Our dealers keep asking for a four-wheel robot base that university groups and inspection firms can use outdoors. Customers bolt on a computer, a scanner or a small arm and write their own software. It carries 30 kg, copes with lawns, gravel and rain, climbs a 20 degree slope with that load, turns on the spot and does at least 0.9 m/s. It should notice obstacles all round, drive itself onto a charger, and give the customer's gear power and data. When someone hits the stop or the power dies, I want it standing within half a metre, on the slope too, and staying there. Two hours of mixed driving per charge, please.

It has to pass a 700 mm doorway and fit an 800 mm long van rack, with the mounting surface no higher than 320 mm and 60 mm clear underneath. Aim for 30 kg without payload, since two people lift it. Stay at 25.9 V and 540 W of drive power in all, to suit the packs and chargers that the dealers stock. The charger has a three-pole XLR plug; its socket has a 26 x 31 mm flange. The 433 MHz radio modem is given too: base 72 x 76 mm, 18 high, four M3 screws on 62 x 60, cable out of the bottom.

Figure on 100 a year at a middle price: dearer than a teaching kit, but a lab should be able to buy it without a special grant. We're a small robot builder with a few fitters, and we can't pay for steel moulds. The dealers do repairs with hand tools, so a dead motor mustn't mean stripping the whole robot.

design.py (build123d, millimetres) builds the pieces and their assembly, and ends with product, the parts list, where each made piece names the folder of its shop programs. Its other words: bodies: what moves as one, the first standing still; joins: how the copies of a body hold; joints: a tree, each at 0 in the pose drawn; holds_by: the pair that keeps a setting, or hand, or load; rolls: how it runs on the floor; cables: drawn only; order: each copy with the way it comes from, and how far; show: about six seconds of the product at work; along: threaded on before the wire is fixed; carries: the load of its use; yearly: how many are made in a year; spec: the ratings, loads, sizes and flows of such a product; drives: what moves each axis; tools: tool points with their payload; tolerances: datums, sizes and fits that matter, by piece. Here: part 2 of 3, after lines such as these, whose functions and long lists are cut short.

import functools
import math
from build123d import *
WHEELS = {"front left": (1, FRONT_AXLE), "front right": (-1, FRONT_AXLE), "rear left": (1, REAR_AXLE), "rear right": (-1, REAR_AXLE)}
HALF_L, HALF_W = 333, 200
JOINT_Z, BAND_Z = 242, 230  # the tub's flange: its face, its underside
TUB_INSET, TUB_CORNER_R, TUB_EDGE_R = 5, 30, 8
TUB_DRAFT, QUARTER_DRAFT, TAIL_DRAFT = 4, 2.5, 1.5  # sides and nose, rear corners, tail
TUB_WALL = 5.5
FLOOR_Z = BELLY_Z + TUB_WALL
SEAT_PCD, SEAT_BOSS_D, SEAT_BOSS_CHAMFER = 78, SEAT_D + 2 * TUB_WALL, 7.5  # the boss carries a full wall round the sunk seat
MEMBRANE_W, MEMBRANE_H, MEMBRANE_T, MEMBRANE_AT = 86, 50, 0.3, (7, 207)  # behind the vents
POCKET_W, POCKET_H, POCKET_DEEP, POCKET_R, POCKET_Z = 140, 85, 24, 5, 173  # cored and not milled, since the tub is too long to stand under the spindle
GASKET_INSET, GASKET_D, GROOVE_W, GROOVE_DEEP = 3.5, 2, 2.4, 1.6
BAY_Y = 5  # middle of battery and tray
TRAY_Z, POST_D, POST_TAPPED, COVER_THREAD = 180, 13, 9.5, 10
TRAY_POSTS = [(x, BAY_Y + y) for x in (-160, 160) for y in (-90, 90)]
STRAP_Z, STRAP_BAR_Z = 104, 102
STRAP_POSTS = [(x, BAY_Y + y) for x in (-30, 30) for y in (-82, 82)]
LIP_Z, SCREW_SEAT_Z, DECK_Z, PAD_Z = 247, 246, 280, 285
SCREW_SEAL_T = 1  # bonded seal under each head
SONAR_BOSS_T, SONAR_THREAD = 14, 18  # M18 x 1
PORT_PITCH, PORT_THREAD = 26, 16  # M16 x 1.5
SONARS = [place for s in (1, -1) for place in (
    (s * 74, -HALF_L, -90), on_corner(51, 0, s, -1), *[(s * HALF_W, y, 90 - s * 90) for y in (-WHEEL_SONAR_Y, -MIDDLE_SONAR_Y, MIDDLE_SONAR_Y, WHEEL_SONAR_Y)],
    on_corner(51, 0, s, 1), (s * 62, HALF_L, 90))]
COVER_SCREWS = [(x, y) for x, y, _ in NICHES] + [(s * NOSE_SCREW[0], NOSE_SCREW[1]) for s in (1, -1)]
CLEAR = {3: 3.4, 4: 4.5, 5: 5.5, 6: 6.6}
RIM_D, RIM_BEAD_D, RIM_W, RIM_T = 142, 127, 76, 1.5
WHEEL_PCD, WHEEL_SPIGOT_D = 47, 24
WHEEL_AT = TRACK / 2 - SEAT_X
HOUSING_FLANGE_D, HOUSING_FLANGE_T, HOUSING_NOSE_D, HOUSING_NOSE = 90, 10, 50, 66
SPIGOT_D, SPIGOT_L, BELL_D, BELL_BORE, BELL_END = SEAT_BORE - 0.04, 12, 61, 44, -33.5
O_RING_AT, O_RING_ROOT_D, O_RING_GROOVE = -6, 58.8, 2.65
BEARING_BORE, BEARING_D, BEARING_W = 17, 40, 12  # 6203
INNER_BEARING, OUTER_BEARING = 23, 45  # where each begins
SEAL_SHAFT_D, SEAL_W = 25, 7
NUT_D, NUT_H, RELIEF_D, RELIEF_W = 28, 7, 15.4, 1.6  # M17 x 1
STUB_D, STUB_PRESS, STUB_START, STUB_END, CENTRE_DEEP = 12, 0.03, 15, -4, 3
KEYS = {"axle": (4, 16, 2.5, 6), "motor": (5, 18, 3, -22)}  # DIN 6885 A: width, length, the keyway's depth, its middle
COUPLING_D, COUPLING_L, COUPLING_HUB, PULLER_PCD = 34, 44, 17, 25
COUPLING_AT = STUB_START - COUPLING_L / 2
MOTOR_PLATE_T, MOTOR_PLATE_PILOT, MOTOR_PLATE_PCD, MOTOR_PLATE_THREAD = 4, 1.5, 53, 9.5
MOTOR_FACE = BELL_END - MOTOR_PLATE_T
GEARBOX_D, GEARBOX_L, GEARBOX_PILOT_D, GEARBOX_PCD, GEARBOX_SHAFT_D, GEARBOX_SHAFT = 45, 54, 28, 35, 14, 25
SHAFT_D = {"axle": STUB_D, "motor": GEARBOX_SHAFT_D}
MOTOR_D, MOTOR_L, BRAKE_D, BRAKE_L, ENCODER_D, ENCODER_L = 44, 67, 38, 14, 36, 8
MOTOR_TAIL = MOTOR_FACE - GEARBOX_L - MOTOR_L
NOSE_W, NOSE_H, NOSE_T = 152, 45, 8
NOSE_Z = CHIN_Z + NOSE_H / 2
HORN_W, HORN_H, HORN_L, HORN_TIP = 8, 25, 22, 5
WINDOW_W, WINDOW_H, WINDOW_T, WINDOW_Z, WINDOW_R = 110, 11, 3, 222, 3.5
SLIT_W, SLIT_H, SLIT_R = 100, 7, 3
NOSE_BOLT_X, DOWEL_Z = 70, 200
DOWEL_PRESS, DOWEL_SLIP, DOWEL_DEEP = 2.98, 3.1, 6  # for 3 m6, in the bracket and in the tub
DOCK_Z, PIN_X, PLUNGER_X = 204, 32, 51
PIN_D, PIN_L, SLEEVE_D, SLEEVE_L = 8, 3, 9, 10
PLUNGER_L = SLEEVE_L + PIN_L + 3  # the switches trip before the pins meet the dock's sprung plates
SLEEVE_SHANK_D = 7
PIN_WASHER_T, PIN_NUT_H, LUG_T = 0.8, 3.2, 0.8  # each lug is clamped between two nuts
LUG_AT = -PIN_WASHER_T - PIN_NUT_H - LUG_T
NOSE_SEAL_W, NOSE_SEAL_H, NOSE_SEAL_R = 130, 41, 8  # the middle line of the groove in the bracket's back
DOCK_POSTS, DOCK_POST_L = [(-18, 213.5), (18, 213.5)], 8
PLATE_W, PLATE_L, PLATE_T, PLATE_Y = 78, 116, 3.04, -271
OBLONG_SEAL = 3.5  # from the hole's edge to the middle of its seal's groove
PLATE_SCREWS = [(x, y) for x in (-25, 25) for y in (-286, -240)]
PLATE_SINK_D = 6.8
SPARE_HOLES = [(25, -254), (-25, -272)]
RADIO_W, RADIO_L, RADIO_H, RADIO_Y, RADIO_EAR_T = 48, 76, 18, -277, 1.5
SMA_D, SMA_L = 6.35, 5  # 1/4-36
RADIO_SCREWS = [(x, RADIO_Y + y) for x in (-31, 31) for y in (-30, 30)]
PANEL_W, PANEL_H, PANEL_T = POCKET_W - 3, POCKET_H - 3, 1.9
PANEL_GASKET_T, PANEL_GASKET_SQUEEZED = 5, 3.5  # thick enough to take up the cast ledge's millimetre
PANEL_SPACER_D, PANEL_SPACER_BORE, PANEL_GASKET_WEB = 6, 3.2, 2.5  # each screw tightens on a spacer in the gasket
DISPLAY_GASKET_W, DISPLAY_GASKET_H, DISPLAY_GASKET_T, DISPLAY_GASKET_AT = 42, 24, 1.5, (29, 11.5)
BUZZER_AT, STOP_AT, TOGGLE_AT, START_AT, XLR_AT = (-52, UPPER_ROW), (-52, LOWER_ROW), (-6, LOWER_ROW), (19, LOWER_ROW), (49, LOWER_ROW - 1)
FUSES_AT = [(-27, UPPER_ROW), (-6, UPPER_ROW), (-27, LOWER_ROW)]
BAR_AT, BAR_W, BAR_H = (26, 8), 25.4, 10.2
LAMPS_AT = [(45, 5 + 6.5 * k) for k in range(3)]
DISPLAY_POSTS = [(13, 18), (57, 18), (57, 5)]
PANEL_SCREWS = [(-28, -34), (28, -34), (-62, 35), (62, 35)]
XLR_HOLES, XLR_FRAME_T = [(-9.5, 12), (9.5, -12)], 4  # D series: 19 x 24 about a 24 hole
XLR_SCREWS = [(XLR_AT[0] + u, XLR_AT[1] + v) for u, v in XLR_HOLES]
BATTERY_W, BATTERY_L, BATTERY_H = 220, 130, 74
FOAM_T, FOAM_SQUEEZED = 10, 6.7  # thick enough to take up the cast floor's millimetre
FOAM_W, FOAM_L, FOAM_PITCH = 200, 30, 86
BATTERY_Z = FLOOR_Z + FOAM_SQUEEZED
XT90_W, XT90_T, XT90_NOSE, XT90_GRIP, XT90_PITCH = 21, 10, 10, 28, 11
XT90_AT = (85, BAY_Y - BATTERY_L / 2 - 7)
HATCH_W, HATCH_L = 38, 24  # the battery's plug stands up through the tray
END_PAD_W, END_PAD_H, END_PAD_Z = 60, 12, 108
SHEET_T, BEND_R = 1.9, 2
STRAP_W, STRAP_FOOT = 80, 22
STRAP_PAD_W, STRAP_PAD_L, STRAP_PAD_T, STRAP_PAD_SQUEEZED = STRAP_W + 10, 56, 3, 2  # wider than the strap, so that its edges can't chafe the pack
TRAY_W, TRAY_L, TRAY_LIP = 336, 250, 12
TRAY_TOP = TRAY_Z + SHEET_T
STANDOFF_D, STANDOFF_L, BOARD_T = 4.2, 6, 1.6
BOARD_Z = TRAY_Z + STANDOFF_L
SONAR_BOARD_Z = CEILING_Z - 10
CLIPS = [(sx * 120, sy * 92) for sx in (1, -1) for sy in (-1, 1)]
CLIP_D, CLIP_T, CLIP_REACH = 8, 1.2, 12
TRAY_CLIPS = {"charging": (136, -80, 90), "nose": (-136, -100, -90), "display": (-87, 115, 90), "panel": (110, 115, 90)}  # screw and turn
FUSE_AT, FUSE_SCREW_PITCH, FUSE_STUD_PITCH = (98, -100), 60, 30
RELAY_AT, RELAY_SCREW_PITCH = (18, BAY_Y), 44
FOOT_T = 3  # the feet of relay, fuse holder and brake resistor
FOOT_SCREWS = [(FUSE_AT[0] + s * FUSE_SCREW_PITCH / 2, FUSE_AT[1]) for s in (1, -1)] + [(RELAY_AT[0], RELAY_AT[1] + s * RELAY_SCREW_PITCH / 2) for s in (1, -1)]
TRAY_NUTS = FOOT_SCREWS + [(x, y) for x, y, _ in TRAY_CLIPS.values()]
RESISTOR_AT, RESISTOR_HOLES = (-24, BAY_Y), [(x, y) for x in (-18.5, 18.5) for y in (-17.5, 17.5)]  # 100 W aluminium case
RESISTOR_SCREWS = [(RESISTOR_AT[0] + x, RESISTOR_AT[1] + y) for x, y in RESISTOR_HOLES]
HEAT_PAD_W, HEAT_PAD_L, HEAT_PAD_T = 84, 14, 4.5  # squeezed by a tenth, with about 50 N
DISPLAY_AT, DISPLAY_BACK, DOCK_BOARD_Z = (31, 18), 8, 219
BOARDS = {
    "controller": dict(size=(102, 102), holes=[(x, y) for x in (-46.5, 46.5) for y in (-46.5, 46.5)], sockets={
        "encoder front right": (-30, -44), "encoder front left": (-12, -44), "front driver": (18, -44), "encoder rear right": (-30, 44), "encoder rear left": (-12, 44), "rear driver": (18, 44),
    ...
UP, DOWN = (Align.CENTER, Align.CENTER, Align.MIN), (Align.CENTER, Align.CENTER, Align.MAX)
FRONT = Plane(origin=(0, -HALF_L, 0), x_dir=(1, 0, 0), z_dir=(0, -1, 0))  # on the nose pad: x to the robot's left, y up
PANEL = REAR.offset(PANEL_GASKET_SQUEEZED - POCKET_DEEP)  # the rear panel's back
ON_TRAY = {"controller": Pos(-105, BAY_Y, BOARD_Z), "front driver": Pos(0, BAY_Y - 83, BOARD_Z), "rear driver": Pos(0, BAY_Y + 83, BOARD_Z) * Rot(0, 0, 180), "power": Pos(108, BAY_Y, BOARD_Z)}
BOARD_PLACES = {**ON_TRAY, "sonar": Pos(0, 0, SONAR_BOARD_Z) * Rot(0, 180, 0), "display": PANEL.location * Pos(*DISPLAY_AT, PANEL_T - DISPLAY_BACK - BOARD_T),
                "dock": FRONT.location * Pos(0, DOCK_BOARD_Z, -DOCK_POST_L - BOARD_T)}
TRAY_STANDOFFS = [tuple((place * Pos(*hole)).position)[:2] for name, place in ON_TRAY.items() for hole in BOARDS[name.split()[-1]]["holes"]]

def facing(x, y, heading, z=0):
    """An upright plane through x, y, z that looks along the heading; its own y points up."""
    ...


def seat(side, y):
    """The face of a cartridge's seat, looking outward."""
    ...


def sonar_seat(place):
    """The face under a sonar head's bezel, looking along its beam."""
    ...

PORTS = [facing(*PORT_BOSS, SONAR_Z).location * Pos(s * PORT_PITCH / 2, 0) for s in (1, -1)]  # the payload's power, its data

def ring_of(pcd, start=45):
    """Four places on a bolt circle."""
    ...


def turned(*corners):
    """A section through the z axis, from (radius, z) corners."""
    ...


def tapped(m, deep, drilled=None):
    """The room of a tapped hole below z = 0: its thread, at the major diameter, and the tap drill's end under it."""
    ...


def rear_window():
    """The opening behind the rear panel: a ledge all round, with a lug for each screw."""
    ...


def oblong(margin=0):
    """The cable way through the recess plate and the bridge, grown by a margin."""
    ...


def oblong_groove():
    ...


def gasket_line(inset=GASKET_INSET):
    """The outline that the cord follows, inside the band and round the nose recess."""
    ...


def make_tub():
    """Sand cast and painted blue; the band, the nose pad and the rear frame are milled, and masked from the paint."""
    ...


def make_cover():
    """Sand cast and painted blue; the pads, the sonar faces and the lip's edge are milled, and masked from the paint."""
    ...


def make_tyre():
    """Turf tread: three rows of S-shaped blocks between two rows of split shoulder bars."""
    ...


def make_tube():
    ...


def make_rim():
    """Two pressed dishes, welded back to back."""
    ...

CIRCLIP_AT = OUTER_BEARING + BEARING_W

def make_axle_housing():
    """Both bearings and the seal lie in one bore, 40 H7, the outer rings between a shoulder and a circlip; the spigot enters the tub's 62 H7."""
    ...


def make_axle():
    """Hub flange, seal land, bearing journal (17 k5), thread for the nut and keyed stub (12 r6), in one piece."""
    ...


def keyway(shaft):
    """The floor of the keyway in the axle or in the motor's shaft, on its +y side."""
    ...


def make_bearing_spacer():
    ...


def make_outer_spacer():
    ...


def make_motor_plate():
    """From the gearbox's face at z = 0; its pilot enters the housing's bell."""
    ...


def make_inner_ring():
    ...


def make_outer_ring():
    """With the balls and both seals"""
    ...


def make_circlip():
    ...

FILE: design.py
def make_shaft_seal():
    """The air side at z = 0; a main lip and a dust lip."""
    r, h = SEAL_SHAFT_D / 2, (BEARING_D - SEAL_SHAFT_D) / 2
    ring = [(0.93, 0), (1, 0.1), (1, 0.9), (0.93, 1), (0.76, 1), (0.72, 0.95), (0.72, 0.28)]
    lips = [(0.3, 0.28), (0.25, 0.42), (0.36, 0.6), (0.36, 0.88), (0.3, 0.95), (0.23, 0.95), (0, 0.72), (0.205, 0.28), (0.2, 0.18), (0, 0.1), (0, 0.04), (0.22, 0)]
    with BuildPart() as seal:
        revolve(turned(*[(r + a * h, b * SEAL_W) for a, b in ring], *[(r + a * SEAL_W, b * SEAL_W) for a, b in lips]), Axis.Z)
    return seal.part


def make_o_ring():
    with BuildPart() as ring:
        Torus(30, 1)
    return ring.part


def make_axle_nut():
    with BuildPart() as nut:
        Cylinder(NUT_D / 2, NUT_H, align=UP)
        chamfer(nut.edges().sort_by(Axis.Z)[-1], 2)
        Hole(BEARING_BORE / 2)
        with PolarLocations(NUT_D / 2, 4):
            Box(4, 4, 2 * NUT_H, mode=Mode.SUBTRACT)
    return nut.part


def make_key(shaft):
    wide, long, _, _ = KEYS[shaft]
    with BuildPart() as key:
        with BuildSketch():
            SlotOverall(long, wide)
        extrude(amount=wide)
    return key.part


JAW_ROOM = COUPLING_L / 2 - COUPLING_HUB  # from the coupling's middle to a hub's face
SET_SCREW_Z = JAW_ROOM + COUPLING_HUB / 2
PULLER_HOLES = [(PULLER_PCD / 2 * math.cos(math.radians(a)), PULLER_PCD / 2 * math.sin(math.radians(a))) for a in (135, 315)]


def key_top(shaft):
    wide, _, deep, _ = KEYS[shaft]
    return SHAFT_D[shaft] / 2 - deep + wide


def make_coupling_hub(shaft):
    """From the coupling's middle at z = 0; two jaws and a keyway. The motor's hub has a set screw over its key; the axle's is pressed on, and has two threads for a puller."""
    with BuildPart() as hub:
        with Locations((0, 0, JAW_ROOM)):
            Cylinder(COUPLING_D / 2, COUPLING_HUB, align=UP)
        chamfer(hub.edges().sort_by(Axis.Z)[-1], 0.6)
        with PolarLocations(0, 2, 20):
            revolve_at = turned((9, 1 - JAW_ROOM), (COUPLING_D / 2, 1 - JAW_ROOM), (COUPLING_D / 2, JAW_ROOM), (9, JAW_ROOM))
            add(revolve(revolve_at, Axis.Z, 50, mode=Mode.PRIVATE))
        Hole(SHAFT_D[shaft] / 2)
        with Locations((0, 0, JAW_ROOM)):
            Box(KEYS[shaft][0], key_top(shaft) + 0.3, COUPLING_HUB, align=(Align.CENTER, Align.MIN, Align.MIN), mode=Mode.SUBTRACT)
        if shaft == "motor":
            with Locations(Location((0, 0, SET_SCREW_Z), (-90, 0, 0))):
                Cylinder(2, COUPLING_D, align=UP, mode=Mode.SUBTRACT)
        else:
            with Locations(*[(x, y, JAW_ROOM) for x, y in PULLER_HOLES]):
                Cylinder(2, 8, align=UP, mode=Mode.SUBTRACT)
    return hub.part


def make_coupling_spider():
    with BuildPart() as spider:
        Cylinder(8.8, 2 * JAW_ROOM)
        with PolarLocations(0, 4, -20):
            add(revolve(turned((8, -JAW_ROOM), (COUPLING_D / 2 - 0.3, -JAW_ROOM), (COUPLING_D / 2 - 0.3, JAW_ROOM), (8, JAW_ROOM)), Axis.Z, 40, mode=Mode.PRIVATE))
        Hole(STUB_D / 2 + 0.5)
    return spider.part


def make_gearbox():
    """Its face at z = 0; three planetary stages, 96 : 1."""
    with BuildPart() as box:
        Cylinder(GEARBOX_D / 2, GEARBOX_L, align=DOWN)
        chamfer(box.edges().filter_by(GeomType.CIRCLE), 0.4)
        with BuildSketch(Plane.XY.offset(-10), Plane.XY.offset(5 - GEARBOX_L)):  # joints of front cover, ring gear and motor flange
            Circle(GEARBOX_D / 2)
            Circle(GEARBOX_D / 2 - 0.4, mode=Mode.SUBTRACT)
        extrude(amount=0.5, mode=Mode.SUBTRACT)
        Cylinder(GEARBOX_PILOT_D / 2, 2.5, align=UP)
        with Locations(*ring_of(GEARBOX_PCD, 0)):
            Cylinder(2, 8, align=DOWN, mode=Mode.SUBTRACT)
        Cylinder(GEARBOX_SHAFT_D / 2 + 0.05, 24, mode=Mode.SUBTRACT)
    return box.part


def make_gearbox_shaft():
    with BuildPart() as shaft:
        with Locations((0, 0, GEARBOX_SHAFT)):
            Cylinder(GEARBOX_SHAFT_D / 2, GEARBOX_SHAFT + 11.9, align=DOWN)
        chamfer(shaft.edges().sort_by(Axis.Z)[-1], 0.5)
        with Locations(Pos(0, 0, -MOTOR_FACE) * keyway("motor")):
            add(make_key("motor"), mode=Mode.SUBTRACT)
    return shaft.part


def make_motor():
    with BuildPart() as motor:
        Cylinder(MOTOR_D / 2, MOTOR_L, align=DOWN)
        fillet(motor.edges().sort_by(Axis.Z)[0], 1.5)
        with Locations((0, MOTOR_D / 2, 7 - MOTOR_L)):
            Box(10, 4, 8)  # the leads' outlet
    return motor.part


def make_brake():
    """On the motor's tail: its springs close it, and its coil holds it open."""
    with BuildPart() as brake:
        Cylinder(BRAKE_D / 2, BRAKE_L, align=DOWN)
        chamfer(brake.edges().sort_by(Axis.Z)[0], 0.5)
        with Locations((0, BRAKE_D / 2, -BRAKE_L / 2)):
            Box(7, 4, 6)  # the lead's outlet
    return brake.part


def make_encoder():
    with BuildPart() as cap:
        Cylinder(ENCODER_D / 2, ENCODER_L, align=DOWN)
        fillet(cap.edges().sort_by(Axis.Z)[0], 2)
        with Locations((0, ENCODER_D / 2, -ENCODER_L / 2)):
            Box(13, 6, 6)  # keyed four-way socket
    return cap.part


# ---------------------------------------------------------------- Docking head, recess and sonar heads

NOSE_BOLTS = [(s * NOSE_BOLT_X, WINDOW_Z - NOSE_Z) for s in (1, -1)]
NOSE_DOWELS = [(s * NOSE_BOLT_X, DOWEL_Z - NOSE_Z) for s in (1, -1)]
NOSE_PINS = [(s * PIN_X, DOCK_Z - NOSE_Z) for s in (1, -1)]
NOSE_PLUNGERS = [(s * PLUNGER_X, DOCK_Z - NOSE_Z) for s in (1, -1)]
NOSE_POSTS = [(x, z - NOSE_Z) for x, z in DOCK_POSTS]
NOSE_SINK_D, NOSE_SINK = 8, 4.4
HORN_SLANT = 14  # how much of a horn's length tapers
PIN_SHANK, PIN_THREAD = SLEEVE_L + NOSE_T + 9, 10
PIN_SECTION = [(1.5, -PIN_SHANK), (2, 0.5 - PIN_SHANK), (2, 0), (PIN_D / 2, 0), (PIN_D / 2, PIN_L - 1), (PIN_D / 2 - 1, PIN_L)]
SLEEVE_BORE, SLEEVE_END, SLEEVE_FIT = 4.1, 0.2 - NOSE_T, SLEEVE_SHANK_D / 2 - 0.05
SLEEVE_SECTION = [(SLEEVE_FIT - 0.4, SLEEVE_END), (SLEEVE_FIT, SLEEVE_END + 0.4), (SLEEVE_FIT, 0), (SLEEVE_D / 2, 0), (SLEEVE_D / 2, SLEEVE_L)]
PLUNGER_HOLE, DOWEL_PILOT, POST_THREAD, POST_DRILLED = 12.2, 2.85, 5, 6.2


def horn():
    """The left horn, seen from above, as x and z."""
    edge, tip = NOSE_W / 2, NOSE_T + HORN_L
    return [(edge - HORN_W, NOSE_T), (edge, NOSE_T), (edge, tip - HORN_SLANT), (edge - HORN_W + HORN_TIP, tip), (edge - HORN_W, tip)]


def window_opening(w, h, r):
    with BuildSketch() as opening:
        with Locations((0, WINDOW_Z - NOSE_Z)):
            RectangleRounded(w, h, r)
    return opening.sketch


def nose_seal_line(margin=0):
    with BuildSketch() as line:
        RectangleRounded(NOSE_SEAL_W + 2 * margin, NOSE_SEAL_H + 2 * margin, NOSE_SEAL_R + margin)
    return line.sketch


def make_nose_bracket():
    """Its back at z = 0; two horns guard the contacts and guide the robot into its dock."""
    with BuildPart() as bracket:
        Box(NOSE_W, NOSE_H, NOSE_T, align=UP)
        with BuildSketch(Plane.XZ.offset(NOSE_H / 2)):
            Polygon(*horn(), align=None)
            mirror(about=Plane.YZ)
        extrude(amount=-HORN_H)
        with BuildSketch(Plane.XY.offset(NOSE_T)):  # rebate for the window
            add(window_opening(WINDOW_W, WINDOW_H, WINDOW_R))
        extrude(amount=-WINDOW_T, mode=Mode.SUBTRACT)
        with BuildSketch():
            add(window_opening(SLIT_W, SLIT_H, SLIT_R))
            for places, d in ((NOSE_BOLTS, CLEAR[4]), (NOSE_PINS, SLEEVE_SHANK_D), (NOSE_PLUNGERS, PLUNGER_HOLE)):
                with Locations(*places):
                    Circle(d / 2)
        extrude(amount=NOSE_T, mode=Mode.SUBTRACT)
        with BuildSketch():  # for the seal round the tub's window
            add(nose_seal_line(GROOVE_W / 2))
            add(nose_seal_line(-GROOVE_W / 2), mode=Mode.SUBTRACT)
        extrude(amount=GROOVE_DEEP, mode=Mode.SUBTRACT)
        with Locations(*[(x, y, NOSE_T) for x, y in NOSE_BOLTS]):
            Cylinder(NOSE_SINK_D / 2, NOSE_SINK, align=DOWN, mode=Mode.SUBTRACT)
        with Locations(*NOSE_DOWELS):
            Cylinder(DOWEL_PRESS / 2, DOWEL_DEEP, align=UP, mode=Mode.SUBTRACT)
            Cylinder(DOWEL_PILOT / 2, DOWEL_DEEP + 0.6, align=UP, mode=Mode.SUBTRACT)
        with Locations(*[Location((x, y, 0), (180, 0, 0)) for x, y in NOSE_POSTS]):
            add(tapped(3, POST_THREAD, POST_DRILLED), mode=Mode.SUBTRACT)
    return bracket.part


def make_window():
    with BuildPart() as window:
        with BuildSketch():
            RectangleRounded(WINDOW_W - 0.4, WINDOW_H - 0.4, WINDOW_R)
        extrude(amount=WINDOW_T)
    return window.part


def make_pin_sleeve():
    """Its shoulder at z = 0; it insulates the charging pin from the bracket."""
    with BuildPart() as sleeve:
        revolve(turned((SLEEVE_BORE / 2, SLEEVE_END), *SLEEVE_SECTION, (SLEEVE_BORE / 2, SLEEVE_L)), Axis.Z)
    return sleeve.part


def make_charging_pin():
    """The underside of its head at z = 0; M4 at its inner end."""
    with BuildPart() as pin:
        revolve(turned((0, -PIN_SHANK), *PIN_SECTION, (0, PIN_L)), Axis.Z)
    return pin.part


def make_ring_lug():
    with BuildPart() as lug:
        with BuildSketch():
            Circle(4)
            Rectangle(4, 8, align=(Align.CENTER, Align.MAX))
            Circle(2.15, mode=Mode.SUBTRACT)
        extrude(amount=LUG_T)
        with Locations((0, -7, LUG_T)):
            Cylinder(1.8, 6, align=DOWN)  # crimp barrel
    return lug.part


def make_dock_switch():
    """A plunger switch under a rubber boot; the boot seats at z = 0."""
    with BuildPart() as switch:
        revolve(turned((0, -26), (5, -26), (5, -14), (6, -14), (6, 0), (8.5, 0), (8.5, 1.5), (6.5, 3.5), (3, 5), (2, 6), (2, PLUNGER_L - 1), (1.2, PLUNGER_L), (0, PLUNGER_L)), Axis.Z)
    return switch.part


def make_recess_plate():
    with BuildPart() as plate:
        with BuildSketch():
            RectangleRounded(PLATE_W, PLATE_L, 7)
            with Locations((0, -PLATE_Y)):
                add(oblong(), mode=Mode.SUBTRACT)
            with Locations(*[(x, y - PLATE_Y) for x, y in RADIO_SCREWS + SPARE_HOLES]):
                Circle(CLEAR[3] / 2, mode=Mode.SUBTRACT)
        extrude(amount=PLATE_T)
        with BuildSketch(Plane(origin=(0, -PLATE_Y, PLATE_T))):
            add(oblong_groove())
        extrude(amount=-GROOVE_DEEP, mode=Mode.SUBTRACT)
        with Locations(*[(x, y - PLATE_Y, PLATE_T) for x, y in PLATE_SCREWS]):
            CounterSinkHole(CLEAR[3] / 2, PLATE_SINK_D / 2, counter_sink_angle=90)
    return plate.part


def make_radio():
    """It is wired through its base, which closes the oblong hole; the terminals on its side stay free."""
    with BuildPart() as radio:
        with BuildSketch():
            RectangleRounded(RADIO_W + 24, RADIO_L, 3)
            with Locations(*[(x, y - RADIO_Y) for x, y in RADIO_SCREWS]):
                Circle(CLEAR[3] / 2, mode=Mode.SUBTRACT)
        extrude(amount=RADIO_EAR_T)
        Box(RADIO_W, RADIO_L, RADIO_H, align=UP)
        fillet(radio.edges().group_by(Axis.Z)[-1].filter_by(Axis.Y), 2.5)
        Box(14, 10, 8, align=DOWN)  # socket, down through the oblong hole
        with BuildSketch(Plane(origin=(0, RADIO_L / 2, RADIO_H / 2), z_dir=(0, 1, 0))):
            Circle(SMA_D / 2)
        extrude(amount=SMA_L)
    return radio.part


def make_aerial():
    """A rubber whip on an angled SMA plug; the plug's face at y = 0."""
    with BuildPart() as aerial:
        with BuildSketch(Plane.XZ):
            Circle(4)
        extrude(amount=-13)
        with Locations(Location((0, 8.5, 0), (0, 51, 0))):
            Cone(3.8, 3, 54, align=UP)
        fillet(aerial.edges().filter_by(GeomType.CIRCLE).sort_by(Axis.Z)[-1], 2)
        with BuildSketch(Plane.XZ):
            Circle(SMA_D / 2)
        extrude(amount=-SMA_L - 1, mode=Mode.SUBTRACT)
    return aerial.part

def make_radio_plug(ways):
    """A pluggable screw terminal on the radio's side; its face at x = 0."""
    with BuildPart() as plug:
        Box(11, 5 * ways, 12, align=(Align.MIN, Align.CENTER, Align.MIN))
        chamfer(plug.edges().filter_by(Axis.Y).group_by(Axis.X)[-1].sort_by(Axis.Z)[-1], 2.5)
        with Locations((4.5, 0, 12)):
            with GridLocations(0, 5, 1, ways):
                Cylinder(1.6, 5, mode=Mode.SUBTRACT)
    return plug.part


def make_sonar():
    """A sealed 40 kHz head; its bezel seats at z = 0."""
    with BuildPart() as head:
        r = SONAR_THREAD / 2
        revolve(turned((0, -22), (r - 2, -22), (r - 2, -15), (r, -15), (r, 0), (12.5, 0), (12.5, 0.8), (11.3, 1.8), (8.4, 1.8), (8.4, 1), (7.4, 1), (7.4, 1.6), (0, 1.6)), Axis.Z)
    return head.part


PORT_L = 13


def make_payload_socket():
    """A female M12 panel socket."""
    with BuildPart() as socket:
        with BuildSketch():
            RegularPolygon(9.5, 6, major_radius=False)
        extrude(amount=4)
        Cylinder(7.5, PORT_L, align=UP)
        Cylinder(PORT_THREAD / 2, 10, align=DOWN)
        Cylinder(5, 18, align=DOWN)
        with Locations((0, 0, PORT_L)):
            Cylinder(6, 8, align=DOWN, mode=Mode.SUBTRACT)
    return socket.part


def make_socket_cap():
    """It shuts a payload socket that is not in use"""
    with BuildPart() as cap:
        Cylinder(8, 6, align=UP)
        with PolarLocations(8.3, 16):
            Cylinder(0.8, 6, align=UP, mode=Mode.SUBTRACT)
        Cylinder(6, 7, align=DOWN)
    return cap.part


def make_cord(line):
    """A 2 mm cord, laid along a sketch's outline; its groove squeezes it by a fifth and is 82% full."""
    with BuildPart() as cord:
        path = line.wire()
        with BuildSketch(Plane(origin=path @ 0, z_dir=path % 0)):
            Circle(GASKET_D / 2)
        sweep(path=path)
    return cord.part


def make_vent_membrane():
    with BuildPart() as membrane:
        with BuildSketch():
            RectangleRounded(MEMBRANE_W, MEMBRANE_H, 5)
        extrude(amount=MEMBRANE_T)
    return membrane.part


# ---------------------------------------------------------------- Rear panel: each control seats on the panel's front at z = 0

PANEL_HOLES = [([BUZZER_AT, STOP_AT], 16.2), (FUSES_AT, 12.2), ([TOGGLE_AT], 6.2), ([START_AT], 19.2), ([XLR_AT], 24), (LAMPS_AT, 3.4), (PANEL_SCREWS + XLR_SCREWS, CLEAR[3]), (DISPLAY_POSTS, STANDOFF_D)]
STOP_RISE, STOP_TRAVEL, START_RISE, START_TRAVEL = 24, 4, 7, 2.5
TOGGLE_PIVOT, TOGGLE_THROW = 5, 25


def make_rear_panel():
    with BuildPart() as panel:
        with BuildSketch():
            RectangleRounded(PANEL_W, PANEL_H, POCKET_R)
            for places, d in PANEL_HOLES:
                with Locations(*places):
                    Circle(d / 2, mode=Mode.SUBTRACT)
            with Locations(BAR_AT):
                RectangleRounded(BAR_W + 0.8, BAR_H + 0.8, 0.5, mode=Mode.SUBTRACT)
        extrude(amount=PANEL_T)
    return panel.part


def make_panel_gasket():
    """Between the panel and the pocket's ledge."""
    with BuildPart() as gasket:
        with BuildSketch():
            RectangleRounded(POCKET_W - 1, POCKET_H - 1, POCKET_R)
            add(rear_window(), mode=Mode.SUBTRACT)
            with Locations(*PANEL_SCREWS):
                Circle(PANEL_SPACER_D / 2 + PANEL_GASKET_WEB)
                Circle(PANEL_SPACER_D / 2 - 0.25, mode=Mode.SUBTRACT)
        extrude(amount=PANEL_GASKET_T)
    return gasket.part


def make_display_gasket():
    """On the panel's back."""
    with BuildPart() as gasket:
        with BuildSketch():
            with Locations(DISPLAY_GASKET_AT):
                RectangleRounded(DISPLAY_GASKET_W, DISPLAY_GASKET_H, 2)
            with Locations(BAR_AT):
                Rectangle(BAR_W - 1, BAR_H - 1, mode=Mode.SUBTRACT)
            with Locations(*LAMPS_AT):
                Circle(1.3, mode=Mode.SUBTRACT)
            with Locations(DISPLAY_POSTS[0]):
                Circle(STANDOFF_D / 2, mode=Mode.SUBTRACT)
        extrude(amount=DISPLAY_GASKET_T)
    return gasket.part


def make_stop_body():
    with BuildPart() as body:
        revolve(turned((0, -28), (7.5, -28), (7.5, -10), (8, -10), (8, 0), (10, 0), (10, 7), (9, 8), (6.7, 8), (6.7, 2), (0, 2)), Axis.Z)
        with Locations((0, 0, -28)):
            with GridLocations(7, 9, 2, 2):
                Box(2.8, 0.5, 6, align=DOWN)  # two normally closed contacts
    return body.part


def make_stop_head():
    with BuildPart() as head:
        with Locations((0, 0, STOP_RISE)):
            Cylinder(13, 10, align=DOWN)
        fillet(head.edges().sort_by(Axis.Z)[-1], 3)
        with Locations((0, 0, 2 + STOP_TRAVEL)):
            Cylinder(6.6, 10, align=UP)
        with BuildSketch(Plane.XY.offset(STOP_RISE)):  # it is twisted to release
            for a in (0, 120, 240):
                SlotArc(CenterArc((0, 0), 8, a, 75), 1.4)
        extrude(amount=-0.5, mode=Mode.SUBTRACT)
    return head.part


def make_start_body():
    with BuildPart() as body:
        floor = START_RISE - 3 - START_TRAVEL
        revolve(turned((0, -26), (8.5, -26), (8.5, -12), (9.5, -12), (9.5, 0), (11, 0), (11, START_RISE - 1), (10, START_RISE), (8.6, START_RISE), (8.6, floor), (0, floor)), Axis.Z)
        with Locations((4.75, 0, -26), (-4.75, 0, -26)):
            Box(0.5, 2.8, 6, align=DOWN)
    return body.part


def make_start_cap():
    with BuildPart() as cap:
        with Locations((0, 0, START_RISE - 3)):
            Cylinder(8.5, 3.3, align=UP)
        fillet(cap.edges().sort_by(Axis.Z)[-1], 0.5)
    return cap.part


def make_buzzer():
    with BuildPart() as buzzer:
        revolve(turned((0, -24), (7, -24), (7, -10), (8, -10), (8, 0), (10, 0), (10, 7), (9, 8), (8, 8), (8, 3), (0, 3)), Axis.Z)
        with Locations((3, 0, -24), (-3, 0, -24)):
            Box(0.5, 2.8, 6, align=DOWN)
    return buzzer.part


def make_buzzer_face():
    """The dished plastic front in the buzzer's bezel, with its sound hole."""
    with BuildPart() as face:
        revolve(turned((1.5, 3), (8, 3), (8, 7), (1.5, 6)), Axis.Z)
    return face.part


def make_fuse_holder():
    """For a 5 x 20 fuse under a screw cap."""
    with BuildPart() as holder:
        revolve(turned((0, -24), (5, -24), (5, -9), (6, -9), (6, 0), (7.5, 0), (7.5, 3), (6.5, 3), (6.5, 3.6), (7, 3.6), (6, 11), (5, 12), (0, 12)), Axis.Z)
        with Locations((0, 0, 8)):
            with PolarLocations(6.9, 12):
                Cylinder(0.8, 8, mode=Mode.SUBTRACT)
        with Locations((2.5, 0, -24), (-2.5, 0, -24)):
            Box(0.5, 2.8, 6, align=DOWN)
    return holder.part


def make_toggle_body():
    """Its case bears on the panel's back."""
    with BuildPart() as body:
        with Locations((0, 0, -PANEL_T)):
            Box(7.9, 13.2, 9.7, align=DOWN)
            Cylinder(3, 9, align=UP)
        with Locations((0, 0, TOGGLE_PIVOT - 2.4)):
            Cylinder(2.25, 9, align=UP, mode=Mode.SUBTRACT)
        with Locations((0, 0, -PANEL_T - 9.7), (0, -4.7, -PANEL_T - 9.7)):
            Box(2, 0.8, 4.2, align=DOWN)
    return body.part


def make_toggle_lever():
    with BuildPart() as lever:
        with Locations(Location((0, 0, TOGGLE_PIVOT), (TOGGLE_THROW / 2, 0, 0))):
            Sphere(2.2)
            Cone(1.1, 1.8, 15, align=UP)
            with Locations((0, 0, 15)):
                Sphere(1.8)
    return lever.part


def make_xlr():
    """Three-pole XLR socket, D series."""
    with BuildPart() as socket:
        with BuildSketch():
            RectangleRounded(26, 31, 3)
            with Locations(*XLR_HOLES):
                Circle(CLEAR[3] / 2, mode=Mode.SUBTRACT)
        extrude(amount=2)
        Cylinder(11.8, 22, align=DOWN)
        with Locations((0, 0, 2)):
            Cylinder(10.5, 18, align=DOWN, mode=Mode.SUBTRACT)
        with Locations((2, 13, 2)):
            Box(9, 3.5, 3, align=UP)  # release tab
    return socket.part


def make_xlr_frame():
    """The tapped frame behind the panel, whose back is at z = 0"""
    with BuildPart() as frame:
        with BuildSketch():
            RectangleRounded(26, 31, 3)
            Circle(12, mode=Mode.SUBTRACT)
            with Locations(*XLR_HOLES):
                Circle(1.5, mode=Mode.SUBTRACT)
        extrude(amount=-XLR_FRAME_T)
    return frame.part


def make_xlr_insert():
    with BuildPart() as insert:
        with Locations((0, 0, 2)):
            Cylinder(10.5, 18, align=DOWN)
            with Locations((4, 0), (-4, 0), (0, -4)):
                Cylinder(1.3, 12, align=DOWN, mode=Mode.SUBTRACT)
    return insert.part


def make_charge_bar():
    with BuildPart() as bar:
        Box(BAR_W, BAR_H, DISPLAY_BACK, align=UP)
        with Locations((0, 0, DISPLAY_BACK)):
            with GridLocations(2.54, 0, 10, 1):
                Box(1.6, 5, 0.6, mode=Mode.SUBTRACT)
    return bar.part


def make_lamp():
    with BuildPart() as lamp:
        Cylinder(1.5, 5.16, align=UP)
        fillet(lamp.edges().sort_by(Axis.Z)[-1], 1.4)
        Cylinder(1.9, 1, align=UP)
        with Locations((1.27, 0), (-1.27, 0)):
            Box(0.5, 0.5, 4, align=DOWN)
    return lamp.part


# ---------------------------------------------------------------- Battery, tray and boards

def make_battery():
    with BuildPart() as pack:
        Box(BATTERY_W, BATTERY_L, BATTERY_H, align=UP)
        fillet(pack.edges(), 5)
        with Locations((XT90_AT[0], XT90_AT[1] - BAY_Y, BATTERY_H)):  # XT90 socket
            Box(XT90_W + 5, XT90_T + 6, 24, align=DOWN)
            add(xt90_nose(), mode=Mode.SUBTRACT)
    return pack.part


def xt90_nose(tight=0):
    """What enters the socket, below z = 0; two cut corners key it."""
    with BuildPart() as nose:
        Box(XT90_W - 2.4 + tight, XT90_T - 2.4 + tight, XT90_NOSE, align=DOWN)
        chamfer(nose.edges().filter_by(Axis.Z).group_by(Axis.X)[0], 2.2)
    return nose.part


def make_battery_plug():
    with BuildPart() as plug:
        Box(XT90_W, XT90_T, XT90_GRIP, align=UP)
        chamfer(plug.edges().filter_by(Axis.Z).group_by(Axis.X)[0], 2.5)
        add(xt90_nose(tight=0.04))
    return plug.part


def make_battery_foam():
    with BuildPart() as foam:
        with BuildSketch():
            RectangleRounded(FOAM_W, FOAM_L, 5)
        extrude(amount=FOAM_T)
    return foam.part


def make_battery_end_pad():
    with BuildPart() as pad:
        with BuildSketch():
            RectangleRounded(END_PAD_W, END_PAD_H, 2)
        extrude(amount=FOAM_T)
    return pad.part


def make_strap_pad():
    with BuildPart() as pad:
        with BuildSketch():
            RectangleRounded(STRAP_PAD_W, STRAP_PAD_L, 3)
        extrude(amount=STRAP_PAD_T)
    return pad.part


STRAP_HALF = BATTERY_L / 2 + STRAP_PAD_SQUEEZED  # to the inside of a leg
STRAP_RISE = BATTERY_Z + BATTERY_H + STRAP_PAD_SQUEEZED - STRAP_Z  # from under its feet to under its top
STRAP_END = STRAP_HALF + SHEET_T + STRAP_FOOT


def bent(corners):
    """A sheet's section in y and z, from the corners of its middle line."""
    with BuildSketch(Plane.YZ) as section:
        with BuildLine() as middle:
            FilletPolyline(*corners, radius=BEND_R + SHEET_T / 2)
        trace(middle.line, SHEET_T)
    return section.sketch


def make_battery_strap():
    """A hat over the battery; the underside of its top at z = 0."""
    t = SHEET_T / 2
    half = [(STRAP_HALF + t, t), (STRAP_HALF + t, t - STRAP_RISE), (STRAP_END, t - STRAP_RISE)]
    with BuildPart() as strap:
        extrude(bent([(-y, z) for y, z in reversed(half)] + half), amount=STRAP_W / 2, both=True)
        with Locations(*[(x, y - BAY_Y, -STRAP_RISE) for x, y in STRAP_POSTS]):
            Cylinder(CLEAR[4] / 2, SHEET_T, align=UP, mode=Mode.SUBTRACT)
    return strap.part


CLINCH_D = 5.4
TRAY_HOLES = [(TRAY_POSTS, CLEAR[4]), (TRAY_STANDOFFS, STANDOFF_D), (TRAY_NUTS + RESISTOR_SCREWS, CLINCH_D)]


def make_tray():
    """Its underside at z = 0; two lips stiffen it and give the cables a round edge."""
    t = SHEET_T / 2
    y = TRAY_L / 2 - t
    with BuildPart() as tray:
        extrude(bent([(-y, SHEET_T - TRAY_LIP), (-y, t), (y, t), (y, SHEET_T - TRAY_LIP)]), amount=TRAY_W / 2, both=True)
        for places, d in TRAY_HOLES:
            with Locations(*[(x, y - BAY_Y) for x, y in places]):
                Cylinder(d / 2, SHEET_T, align=UP, mode=Mode.SUBTRACT)
        with BuildSketch():
            with Locations((XT90_AT[0], XT90_AT[1] - BAY_Y)):
                RectangleRounded(HATCH_W, HATCH_L, 4)
        extrude(amount=SHEET_T, mode=Mode.SUBTRACT)
    return tray.part


def make_heat_pad():
    with BuildPart() as pad:
        with BuildSketch():
            RectangleRounded(HEAT_PAD_W, HEAT_PAD_L, 2)
        extrude(amount=HEAT_PAD_T)
    return pad.part


def board_outline(name):
    (w, h), cut = BOARDS[name]["size"], BOARDS[name].get("corner", 0)
    return [(-w / 2, -h / 2), (w / 2, -h / 2), *([(w / 2, h / 2 - cut), (w / 2 - cut, h / 2)] if cut else [(w / 2, h / 2)]), (-w / 2, h / 2)]


def make_board(name):
    with BuildPart() as board:
        with BuildSketch():
            Polygon(*board_outline(name), align=None)
            with Locations(*BOARDS[name]["holes"]):
                Circle(1.6, mode=Mode.SUBTRACT)
        extrude(amount=BOARD_T)
    return board.part


def make_controller_board():
    return make_board("controller")


def make_driver_board():
    return make_board("driver")


def make_power_board():
    return make_board("power")


def make_sonar_board():
    return make_board("sonar")


def make_display_board():
    return make_board("display")


def make_dock_board():
    return make_board("dock")


RELAY_TABS = {"87": (0, -9), "30": (0, 9), "85": (-9, 0), "86": (9, 0)}  # contact, coil
RELAY_H, TAB_H, FUSE_H = 27, 10, 12


def make_relay():
    with BuildPart() as relay:
        with BuildSketch():
            RectangleRounded(16, RELAY_SCREW_PITCH + 12, 4)
            with GridLocations(0, RELAY_SCREW_PITCH, 1, 2):
                Circle(CLEAR[4] / 2, mode=Mode.SUBTRACT)
        extrude(amount=FOOT_T)
        with BuildSketch():
            RectangleRounded(28, 28, 2)
        extrude(amount=RELAY_H)
        for pins, wide, thick in ((("30", "87"), 9.5, 1.2), (("85", "86"), 0.8, 6.3)):
            with Locations(*[(*RELAY_TABS[pin], RELAY_H) for pin in pins]):
                Box(wide, thick, TAB_H, align=UP)
    return relay.part


RESISTOR_W, RESISTOR_BODY, RESISTOR_L, RESISTOR_H, RESISTOR_AXIS = 47.5, 65, 86, 24, 12
CUT_OUTS = [(0, -14), (0, 14)]  # the thermal switches on its case: in the relay's coil line, in the drivers' enable line
CUT_OUT_TABS, CUT_OUT_H = [(0, -9), (0, 9)], 10


def make_brake_resistor():
    with BuildPart() as resistor:
        with BuildSketch():
            RectangleRounded(RESISTOR_W, RESISTOR_BODY, 1.5)
            with Locations(*RESISTOR_HOLES):
                Circle(CLEAR[4] / 2, mode=Mode.SUBTRACT)
        extrude(amount=FOOT_T)
        Box(27, RESISTOR_BODY, RESISTOR_H, align=UP)
        chamfer(resistor.edges().group_by(Axis.Z)[-1].filter_by(Axis.Y), 4)
        with Locations((0, 0, RESISTOR_AXIS)):
            Box(1.2, RESISTOR_L, 4)  # solder lugs
        with Locations(*[(x, y, RESISTOR_H) for x, y in CUT_OUTS]):
            Cylinder(8, 5, align=UP)
            Box(4.8, 2 * CUT_OUT_TABS[1][1], 4, align=UP)
            with Locations(*CUT_OUT_TABS):
                Box(4.8, 0.8, CUT_OUT_H, align=UP)
    return resistor.part


def make_main_fuse():
    """A bolt-down fuse on its holder."""
    with BuildPart() as holder:
        with BuildSketch():
            RectangleRounded(FUSE_SCREW_PITCH + 12, 20, 4)
            with GridLocations(FUSE_SCREW_PITCH, 0, 2, 1):
                Circle(CLEAR[4] / 2, mode=Mode.SUBTRACT)
        extrude(amount=FOOT_T)
        Box(FUSE_STUD_PITCH + 16, 20, FUSE_H, align=UP)
        with Locations((0, 0, FUSE_H)):
            Box(16, 12, 7, align=UP)
            with GridLocations(FUSE_STUD_PITCH, 0, 2, 1):
                Cylinder(4.5, 5, align=UP)
                Cylinder(2.5, TAB_H, align=UP)
    return holder.part


CLIP_GRIP = 2 * CLIP_T  # under the screw's head


def make_clip():
    """A P-clip: its screw at the origin, its loop toward -y, the cables along x."""
    with BuildPart() as clip:
        with BuildSketch(Plane.YZ):
            with Locations((-CLIP_REACH, 0)):
                Rectangle(CLIP_REACH + 5, CLIP_GRIP, align=(Align.MIN, Align.MIN))
                with Locations((0, CLIP_D / 2 + CLIP_T)):
                    Circle(CLIP_D / 2 + CLIP_T)
                    Circle(CLIP_D / 2, mode=Mode.SUBTRACT)
        extrude(amount=5, both=True)
        Hole(2.2)
    return clip.part


# ---------------------------------------------------------------- Fasteners: a screw bears at z = 0 and points to -z

def screw(m, length, head, key, deep):
    """A shank under a head's section, with a hexagon socket."""
    tip = 0.12 * m
    with BuildPart() as part:
        revolve(turned((0, -length), (m / 2 - tip, -length), (m / 2, tip - length), *head, (0, head[-1][1])), Axis.Z)
        with BuildSketch(Plane.XY.offset(head[-1][1])):
            RegularPolygon(key / 2, 6, major_radius=False)
        extrude(amount=-deep, mode=Mode.SUBTRACT)
    return part.part


def make_cap_screw(m, length):
    d, key = {3: (5.5, 2.5), 4: (7, 3), 5: (8.5, 4), 6: (10, 5)}[m]
    return screw(m, length, [(m / 2, 0), (d / 2, 0), (d / 2, 0.9 * m), (0.45 * d, m)], key, 0.55 * m)


def make_button_screw(m, length):
    d, h, key = {3: (5.7, 1.65, 2), 4: (7.6, 2.2, 2.5)}[m]
    return screw(m, length, [(m / 2, 0), (d / 2, 0), (d / 2, 0.15 * h), (0.43 * d, 0.55 * h), (0.26 * d, h)], key, 0.6 * h)


def make_sunk_screw(m, length):
    return screw(m, length, [(m / 2, -0.62 * m), (1.12 * m, 0)], 2, 1.3)


def make_set_screw(m, length):
    return screw(m, length, [(m / 2, 0)], m / 2, 2.3)


def make_nut(m, across, high):
    with BuildPart() as nut:
        with BuildSketch():
            RegularPolygon(across / 2, 6, major_radius=False)
            Circle(m / 2, mode=Mode.SUBTRACT)
        extrude(amount=high)
    return nut.part


def make_sleeve(bore, d, length):
    """A washer, a spacer or a clinch standoff."""
    with BuildPart() as sleeve:
        Cylinder(d / 2, length, align=UP)
        Hole(bore / 2)
    return sleeve.part


def make_clinch_nut():
    m, shank, body, high = 4, CLINCH_D / 2, 3.95, 2
    with BuildPart() as nut:
        revolve(turned((m / 2, -0.9), (shank, -0.9), (shank, 0), (body, 0), (body, high), (m / 2, high)), Axis.Z)
    return nut.part


def make_dowel():
    with BuildPart() as dowel:
        Cylinder(1.5, 10, align=UP)
        chamfer(dowel.edges().filter_by(GeomType.CIRCLE), 0.3)
    return dowel.part


def make_dock_post():
    """A hexagon standoff: its stud points to -z."""
    with BuildPart() as post:
        with BuildSketch():
            RegularPolygon(2.75, 6, major_radius=False)
        extrude(amount=DOCK_POST_L)
        Cylinder(1.5, 4, align=DOWN)
        with Locations((0, 0, DOCK_POST_L)):
            Cylinder(1.5, 6, align=DOWN, mode=Mode.SUBTRACT)
    return post.part


# ---------------------------------------------------------------- Assembly

FLIP = Rot(180, 0, 0)
CARTRIDGES = [seat(side, y).location for side, y in WHEELS.values()]
WHEEL_TURNS = (180, 0, 270, 90)
ON_NOSE = FRONT.location * Pos(0, NOSE_Z)
ON_PANEL = PANEL.location * Pos(0, 0, PANEL_T)
ON_RADIO = Pos(0, RADIO_Y, JOINT_Z)
CLIP_PLACES = [Pos(x, y, SONAR_BOARD_Z) * Rot(0, 0, 0 if y < 0 else 180) * FLIP for x, y in CLIPS]
TRAY_CLIP_PLACES = {name: Location((x, y, TRAY_TOP), turn) for name, (x, y, turn) in TRAY_CLIPS.items()}
BEHIND_VENTS = [facing(s * (HALF_W - TUB_INSET - TUB_WALL), MEMBRANE_AT[0], 90 + s * 90, BAND_Z).location * Rot(-TUB_DRAFT, 0, 0) * Pos(0, MEMBRANE_AT[1] - BAND_Z) for s in (1, -1)]
UNDER_STRAP = Pos(0, BAY_Y, STRAP_Z + STRAP_RISE)
STRAP_PADS = [place for s in (1, -1) for place in (UNDER_STRAP * Pos(0, s * (STRAP_PAD_L / 2 + 2)) * FLIP, UNDER_STRAP * Pos(0, s * STRAP_HALF, -STRAP_PAD_L / 2 - 8) * Rot(s * 90, 0, 0))]
PANEL_NUTS = {16: (19, 2.5), 19: (22, 2.5), 12: (15, 2.5), 6: (8, 2)}  # thread: across flats, height


def in_cartridges(z, places=((0, 0),)):
    return [c * Pos(x, y, z) for c in CARTRIDGES for x, y in places]


def at(frame, places, z=0):
    return [frame * Pos(x, y, z) for x, y in places]


def behind(frame, places, z=0):
    """Places on a frame, facing backward."""
    return [place * FLIP for place in at(frame, places, z)]


def board_holes(name, z):
    return at(BOARD_PLACES[name], BOARDS[name.split()[-1]]["holes"], z)


if __name__ == "__main__":
    world = Location()
    wheels = [place * Rot(0, 0, turn) for place, turn in zip(in_cartridges(WHEEL_AT), WHEEL_TURNS)]
    tyre, tube, rim, housing, axle, motor_plate = make_tyre(), make_tube(), make_rim(), make_axle_housing(), make_axle(), make_motor_plate()
    spacer, outer_spacer = make_bearing_spacer(), make_outer_spacer()
    inner_ring, outer_ring, circlip, seal, o_ring, axle_nut = make_inner_ring(), make_outer_ring(), make_circlip(), make_shaft_seal(), make_o_ring(), make_axle_nut()
    axle_key, motor_key, axle_hub, motor_hub = make_key("axle"), make_key("motor"), make_coupling_hub("axle"), make_coupling_hub("motor")
    spider, gearbox, shaft, motor, brake, encoder = make_coupling_spider(), make_gearbox(), make_gearbox_shaft(), make_motor(), make_brake(), make_encoder()
    payload_socket, socket_cap, strap_pad = make_payload_socket(), make_socket_cap(), make_strap_pad()
    sonar, clip, pin, sleeve, lug, dock_switch, dowel, post = make_sonar(), make_clip(), make_charging_pin(), make_pin_sleeve(), make_ring_lug(), make_dock_switch(), make_dowel(), make_dock_post()
    fuse_holder, lamp, driver, heat_pad, foam, end_pad = make_fuse_holder(), make_lamp(), make_driver_board(), make_heat_pad(), make_battery_foam(), make_battery_end_pad()
    clinch, membrane, recess_seal, screw_seal = make_clinch_nut(), make_vent_membrane(), make_cord(oblong(OBLONG_SEAL)), make_sleeve(5, 9, SCREW_SEAL_T)
    m6x20, m6x12, m5x14, m4x12, m4x8_set = make_cap_screw(6, 20), make_cap_screw(6, 12), make_cap_screw(5, 14), make_cap_screw(4, 12), make_set_screw(4, 8)
    m4x12_button, m4x10, m4x8, m3x12, m3x10, m3x8, m3x6, m3x10_sunk = *[make_button_screw(m, length) for m, length in ((4, 12), (4, 10), (4, 8), (3, 12), (3, 10), (3, 8), (3, 6))], make_sunk_screw(3, 10)
    m4_nut, washer = make_nut(4, 7, PIN_NUT_H), make_sleeve(4.3, 9, PIN_WASHER_T)
    short_standoff, long_standoff = make_sleeve(3, STANDOFF_D, STANDOFF_L), make_sleeve(3, STANDOFF_D, DISPLAY_BACK)
    panel_spacer = make_sleeve(PANEL_SPACER_BORE, PANEL_SPACER_D, PANEL_GASKET_SQUEEZED)
    panel_nut = {m: make_nut(m, *sizes) for m, sizes in PANEL_NUTS.items()}
    bearings = [c * Pos(0, 0, z) for c in CARTRIDGES for z in (INNER_BEARING, OUTER_BEARING)]
    clips = CLIP_PLACES + list(TRAY_CLIP_PLACES.values())
    lamps = at(PANEL.location, LAMPS_AT, PANEL_T - DISPLAY_BACK + 4)
    assembly = Compound(children=[
        world * make_tub(),  # Tub-1
        world * make_cover(),  # Cover-1
        Pos(0, 0, JOINT_Z - GROOVE_DEEP + GASKET_D / 2) * make_cord(gasket_line()),  # Gasket-1
        *[place * membrane for place in BEHIND_VENTS],  # Vent membrane
        *[place * screw_seal for place in at(world, COVER_SCREWS, SCREW_SEAT_Z)],  # Cover screw seal
        *[place * m5x14 for place in at(world, COVER_SCREWS, SCREW_SEAT_Z + SCREW_SEAL_T)],  # Cover screw
        *[sonar_seat(place).location * sonar for place in SONARS],  # Sonar head
        PORTS[0] * payload_socket,  # Payload power socket-1
        PORTS[1] * payload_socket,  # Payload data socket-1
        *[place * Pos(0, 0, PORT_L) * socket_cap for place in PORTS],  # Socket cap
        BOARD_PLACES["sonar"] * make_sonar_board(),  # Sonar board-1
        *[place * m3x6 for place in board_holes("sonar", BOARD_T)],  # Sonar board screw
        *[place * clip for place in clips],  # Cable clip
        *[place * Pos(0, 0, CLIP_GRIP) * m4x8 for place in clips],  # Clip screw
        *[place * tyre for place in wheels],  # Tyre
        *[place * tube for place in wheels],  # Inner tube
        *[place * rim for place in wheels],  # Rim
        *[place * m6x12 for place in in_cartridges(WHEEL_AT + RIM_T, ring_of(WHEEL_PCD, 0))],  # Wheel bolt
        *[place * housing for place in CARTRIDGES],  # Axle housing
        *[place * m6x20 for place in in_cartridges(HOUSING_FLANGE_T, ring_of(SEAT_PCD))],  # Housing screw
        *[place * o_ring for place in in_cartridges(O_RING_AT)],  # O-ring
        *[place * axle for place in CARTRIDGES],  # Axle
        *[place * inner_ring for place in bearings],  # Bearing inner ring
        *[place * outer_ring for place in bearings],  # Bearing outer ring
        *[place * spacer for place in in_cartridges(INNER_BEARING + BEARING_W)],  # Bearing spacer
        *[place * outer_spacer for place in in_cartridges(INNER_BEARING + BEARING_W)],  # Outer spacer
        *[place * circlip for place in in_cartridges(CIRCLIP_AT + 0.05)],  # Circlip
        *[place * FLIP * seal for place in in_cartridges(HOUSING_NOSE)],  # Shaft seal
        *[place * axle_nut for place in in_cartridges(INNER_BEARING - NUT_H)],  # Axle nut
        *[c * keyway("axle") * axle_key for c in CARTRIDGES],  # Axle key
        *[c * keyway("motor") * motor_key for c in CARTRIDGES],  # Motor key
        *[place * axle_hub for place in in_cartridges(COUPLING_AT)],  # Coupling axle hub
        *[place * spider for place in in_cartridges(COUPLING_AT)],  # Coupling spider
        *[place * Rot(0, 180, 0) * motor_hub for place in in_cartridges(COUPLING_AT)],  # Coupling motor hub

        *[place * Location((0, key_top("motor") + 8, 0), (-90, 0, 0)) * m4x8_set for place in in_cartridges(COUPLING_AT - SET_SCREW_Z)],  # Coupling set screw
        *[place * motor_plate for place in in_cartridges(MOTOR_FACE)],  # Motor plate
        *[place * FLIP * m4x12 for place in in_cartridges(MOTOR_FACE, ring_of(MOTOR_PLATE_PCD))],  # Motor plate screw
        *[place * m4x12_button for place in in_cartridges(BELL_END + MOTOR_PLATE_PILOT, ring_of(GEARBOX_PCD, 0))],  # Gearbox screw
        *[place * gearbox for place in in_cartridges(MOTOR_FACE)],  # Gearbox
        *[place * shaft for place in in_cartridges(MOTOR_FACE)],  # Gearbox shaft
        *[place * motor for place in in_cartridges(MOTOR_FACE - GEARBOX_L)],  # Motor
        *[place * brake for place in in_cartridges(MOTOR_TAIL)],  # Motor brake
        *[place * encoder for place in in_cartridges(MOTOR_TAIL - BRAKE_L)],  # Encoder
        ON_NOSE * make_nose_bracket(),  # Nose bracket-1
        ON_NOSE * Pos(0, 0, GROOVE_DEEP - GASKET_D / 2) * make_cord(nose_seal_line()),  # Nose seal-1
        FRONT.location * Pos(0, WINDOW_Z, NOSE_T - WINDOW_T) * make_window(),  # Window-1
        *[place * m4x12 for place in at(ON_NOSE, NOSE_BOLTS, NOSE_T - NOSE_SINK)],  # Nose screw
        *[place * dowel for place in at(ON_NOSE, NOSE_DOWELS, -5)],  # Nose dowel
        *[place * sleeve for place in at(ON_NOSE, NOSE_PINS, NOSE_T)],  # Pin sleeve
        *[place * pin for place in at(ON_NOSE, NOSE_PINS, NOSE_T + SLEEVE_L)],  # Charging pin
        *[place * washer for place in at(ON_NOSE, NOSE_PINS, -PIN_WASHER_T)],  # Pin washer
        *[place * Rot(0, 0, math.copysign(90, -place.position.X)) * lug for place in at(ON_NOSE, NOSE_PINS, LUG_AT)],  # Ring lug
        *[place * m4_nut for z in (-PIN_WASHER_T, LUG_AT) for place in behind(ON_NOSE, NOSE_PINS, z)],  # Pin nut
        *[place * dock_switch for place in at(ON_NOSE, NOSE_PLUNGERS, NOSE_T)],  # Dock switch
        *[place * panel_nut[12] for place in behind(ON_NOSE, NOSE_PLUNGERS)],  # Dock switch nut
        *[place * post for place in behind(ON_NOSE, NOSE_POSTS)],  # Dock board post
        BOARD_PLACES["dock"] * make_dock_board(),  # Dock board-1
        *[place * FLIP * m3x6 for place in board_holes("dock", 0)],  # Dock board screw
        Pos(0, PLATE_Y, JOINT_Z - PLATE_T) * make_recess_plate(),  # Recess plate-1
        *[Pos(0, 0, z - GROOVE_DEEP + GASKET_D / 2) * recess_seal for z in (JOINT_Z - PLATE_T, JOINT_Z)],  # Recess seal
        *[place * m3x10_sunk for place in at(world, PLATE_SCREWS, JOINT_Z - 0.04)],  # Recess plate screw
        ON_RADIO * make_radio(),  # Radio-1
        ON_RADIO * Pos(0, RADIO_L / 2, RADIO_H / 2) * make_aerial(),  # Aerial-1
        ON_RADIO * Pos(RADIO_W / 2, 8, 4) * make_radio_plug(5),  # Radio data plug-1
        ON_RADIO * Pos(RADIO_W / 2, -16, 2) * make_radio_plug(2),  # Radio supply plug-1
        *[place * m3x10 for place in at(world, RADIO_SCREWS, JOINT_Z + RADIO_EAR_T)],  # Radio screw
        PANEL.location * make_rear_panel(),  # Rear panel-1
        PANEL.location * Pos(0, 0, -PANEL_GASKET_T) * make_panel_gasket(),  # Panel gasket-1
        *[place * panel_spacer for place in behind(PANEL.location, PANEL_SCREWS)],  # Panel spacer
        PANEL.location * Pos(0, 0, -DISPLAY_GASKET_T) * make_display_gasket(),  # Display gasket-1
        *[place * m3x12 for place in at(ON_PANEL, PANEL_SCREWS)],  # Panel screw
        ON_PANEL * Pos(*STOP_AT) * make_stop_body(),  # Stop body-1
        ON_PANEL * Pos(*STOP_AT) * make_stop_head(),  # Stop head-1
        ON_PANEL * Pos(*BUZZER_AT) * make_buzzer(),  # Buzzer-1
        ON_PANEL * Pos(*BUZZER_AT) * make_buzzer_face(),  # Buzzer face-1
        *[place * panel_nut[16] for place in behind(PANEL.location, [STOP_AT, BUZZER_AT])],  # Panel nut M16
        ON_PANEL * Pos(*START_AT) * make_start_body(),  # Start body-1
        ON_PANEL * Pos(*START_AT) * make_start_cap(),  # Start cap-1
        *[place * panel_nut[19] for place in behind(PANEL.location, [START_AT])],  # Panel nut M19
        *[place * fuse_holder for place in at(ON_PANEL, FUSES_AT)],  # Fuse holder
        *[place * panel_nut[12] for place in behind(PANEL.location, FUSES_AT)],  # Fuse holder nut
        ON_PANEL * Pos(*TOGGLE_AT) * make_toggle_body(),  # Main switch body-1
        ON_PANEL * Pos(*TOGGLE_AT) * make_toggle_lever(),  # Main switch lever-1
        ON_PANEL * Pos(*TOGGLE_AT) * panel_nut[6],  # Main switch nut-1
        ON_PANEL * Pos(*XLR_AT) * make_xlr(),  # Charging socket-1
        ON_PANEL * Pos(*XLR_AT) * make_xlr_insert(),  # Charging socket insert-1
        *[place * m3x8 for place in at(ON_PANEL, XLR_SCREWS, 2)],  # Socket screw
        PANEL.location * Pos(*XLR_AT) * make_xlr_frame(),  # Socket frame-1
        *[place * long_standoff for place in behind(ON_PANEL, DISPLAY_POSTS)],  # Display standoff
        BOARD_PLACES["display"] * make_display_board(),  # Display board-1
        *[place * FLIP * m3x6 for place in board_holes("display", 0)],  # Display board screw
        ON_PANEL * Pos(*BAR_AT, -DISPLAY_BACK) * make_charge_bar(),  # Charge bar-1
        lamps[0] * lamp,  # Blue lamp-1
        lamps[1] * lamp,  # Green lamp-1
        lamps[2] * lamp,  # Red lamp-1
        *[Pos(0, BAY_Y + s * FOAM_PITCH / 2, FLOOR_Z) * foam for s in (1, -1)],  # Battery foam
        Pos(0, BAY_Y, BATTERY_Z) * make_battery(),  # Battery-1
        Pos(*XT90_AT, BATTERY_Z + BATTERY_H) * make_battery_plug(),  # Battery plug-1
        *[facing(s * BATTERY_W / 2, BAY_Y, 90 - s * 90, END_PAD_Z).location * end_pad for s in (1, -1)],  # Battery end pad
        UNDER_STRAP * make_battery_strap(),  # Battery strap-1
        *[place * strap_pad for place in STRAP_PADS],  # Strap pad
        *[place * m4x10 for place in at(world, STRAP_POSTS, STRAP_Z + SHEET_T)],  # Strap screw
        Pos(0, BAY_Y, TRAY_Z) * make_tray(),  # Tray-1
        *[place * m4x10 for place in at(world, TRAY_POSTS, TRAY_TOP)],  # Tray screw
        *[place * short_standoff for place in at(world, TRAY_STANDOFFS, TRAY_Z)],  # Tray standoff
        *[place * clinch for place in behind(world, TRAY_NUTS, TRAY_Z)],  # Clinch nut
        *[place * clinch for place in behind(world, RESISTOR_SCREWS, TRAY_Z)],  # Resistor nut
        Pos(*RESISTOR_AT, TRAY_TOP) * make_brake_resistor(),  # Brake resistor-1
        *[place * m4x8 for place in at(world, RESISTOR_SCREWS, TRAY_TOP + FOOT_T)],  # Resistor screw
        *[ON_TRAY[name] * Pos(0, 0, TRAY_TOP - BOARD_Z) * heat_pad for name in ("front driver", "rear driver")],  # Heat pad
        ON_TRAY["controller"] * make_controller_board(),  # Controller board-1
        *[ON_TRAY[name] * driver for name in ("front driver", "rear driver")],  # Driver board
        ON_TRAY["power"] * make_power_board(),  # Power board-1
        *[place * m3x6 for place in at(world, TRAY_STANDOFFS, BOARD_Z + BOARD_T)],  # Board screw
        Pos(*FUSE_AT, TRAY_TOP) * make_main_fuse(),  # Main fuse-1
        Pos(*RELAY_AT, TRAY_TOP) * make_relay(),  # Motor relay-1
        *[place * m4x8 for place in at(world, FOOT_SCREWS, TRAY_TOP + FOOT_T)],  # Foot screw
    ])


# ---------------------------------------------------------------- Cables

PLUG_H = 5  # where a lead enters its plug, over the board
OVER = 222  # the looms cross above the boards at about this height


def end(place):
    """Where a lead leaves a part, along the place's z."""
    return place.position, place.z_axis.direction
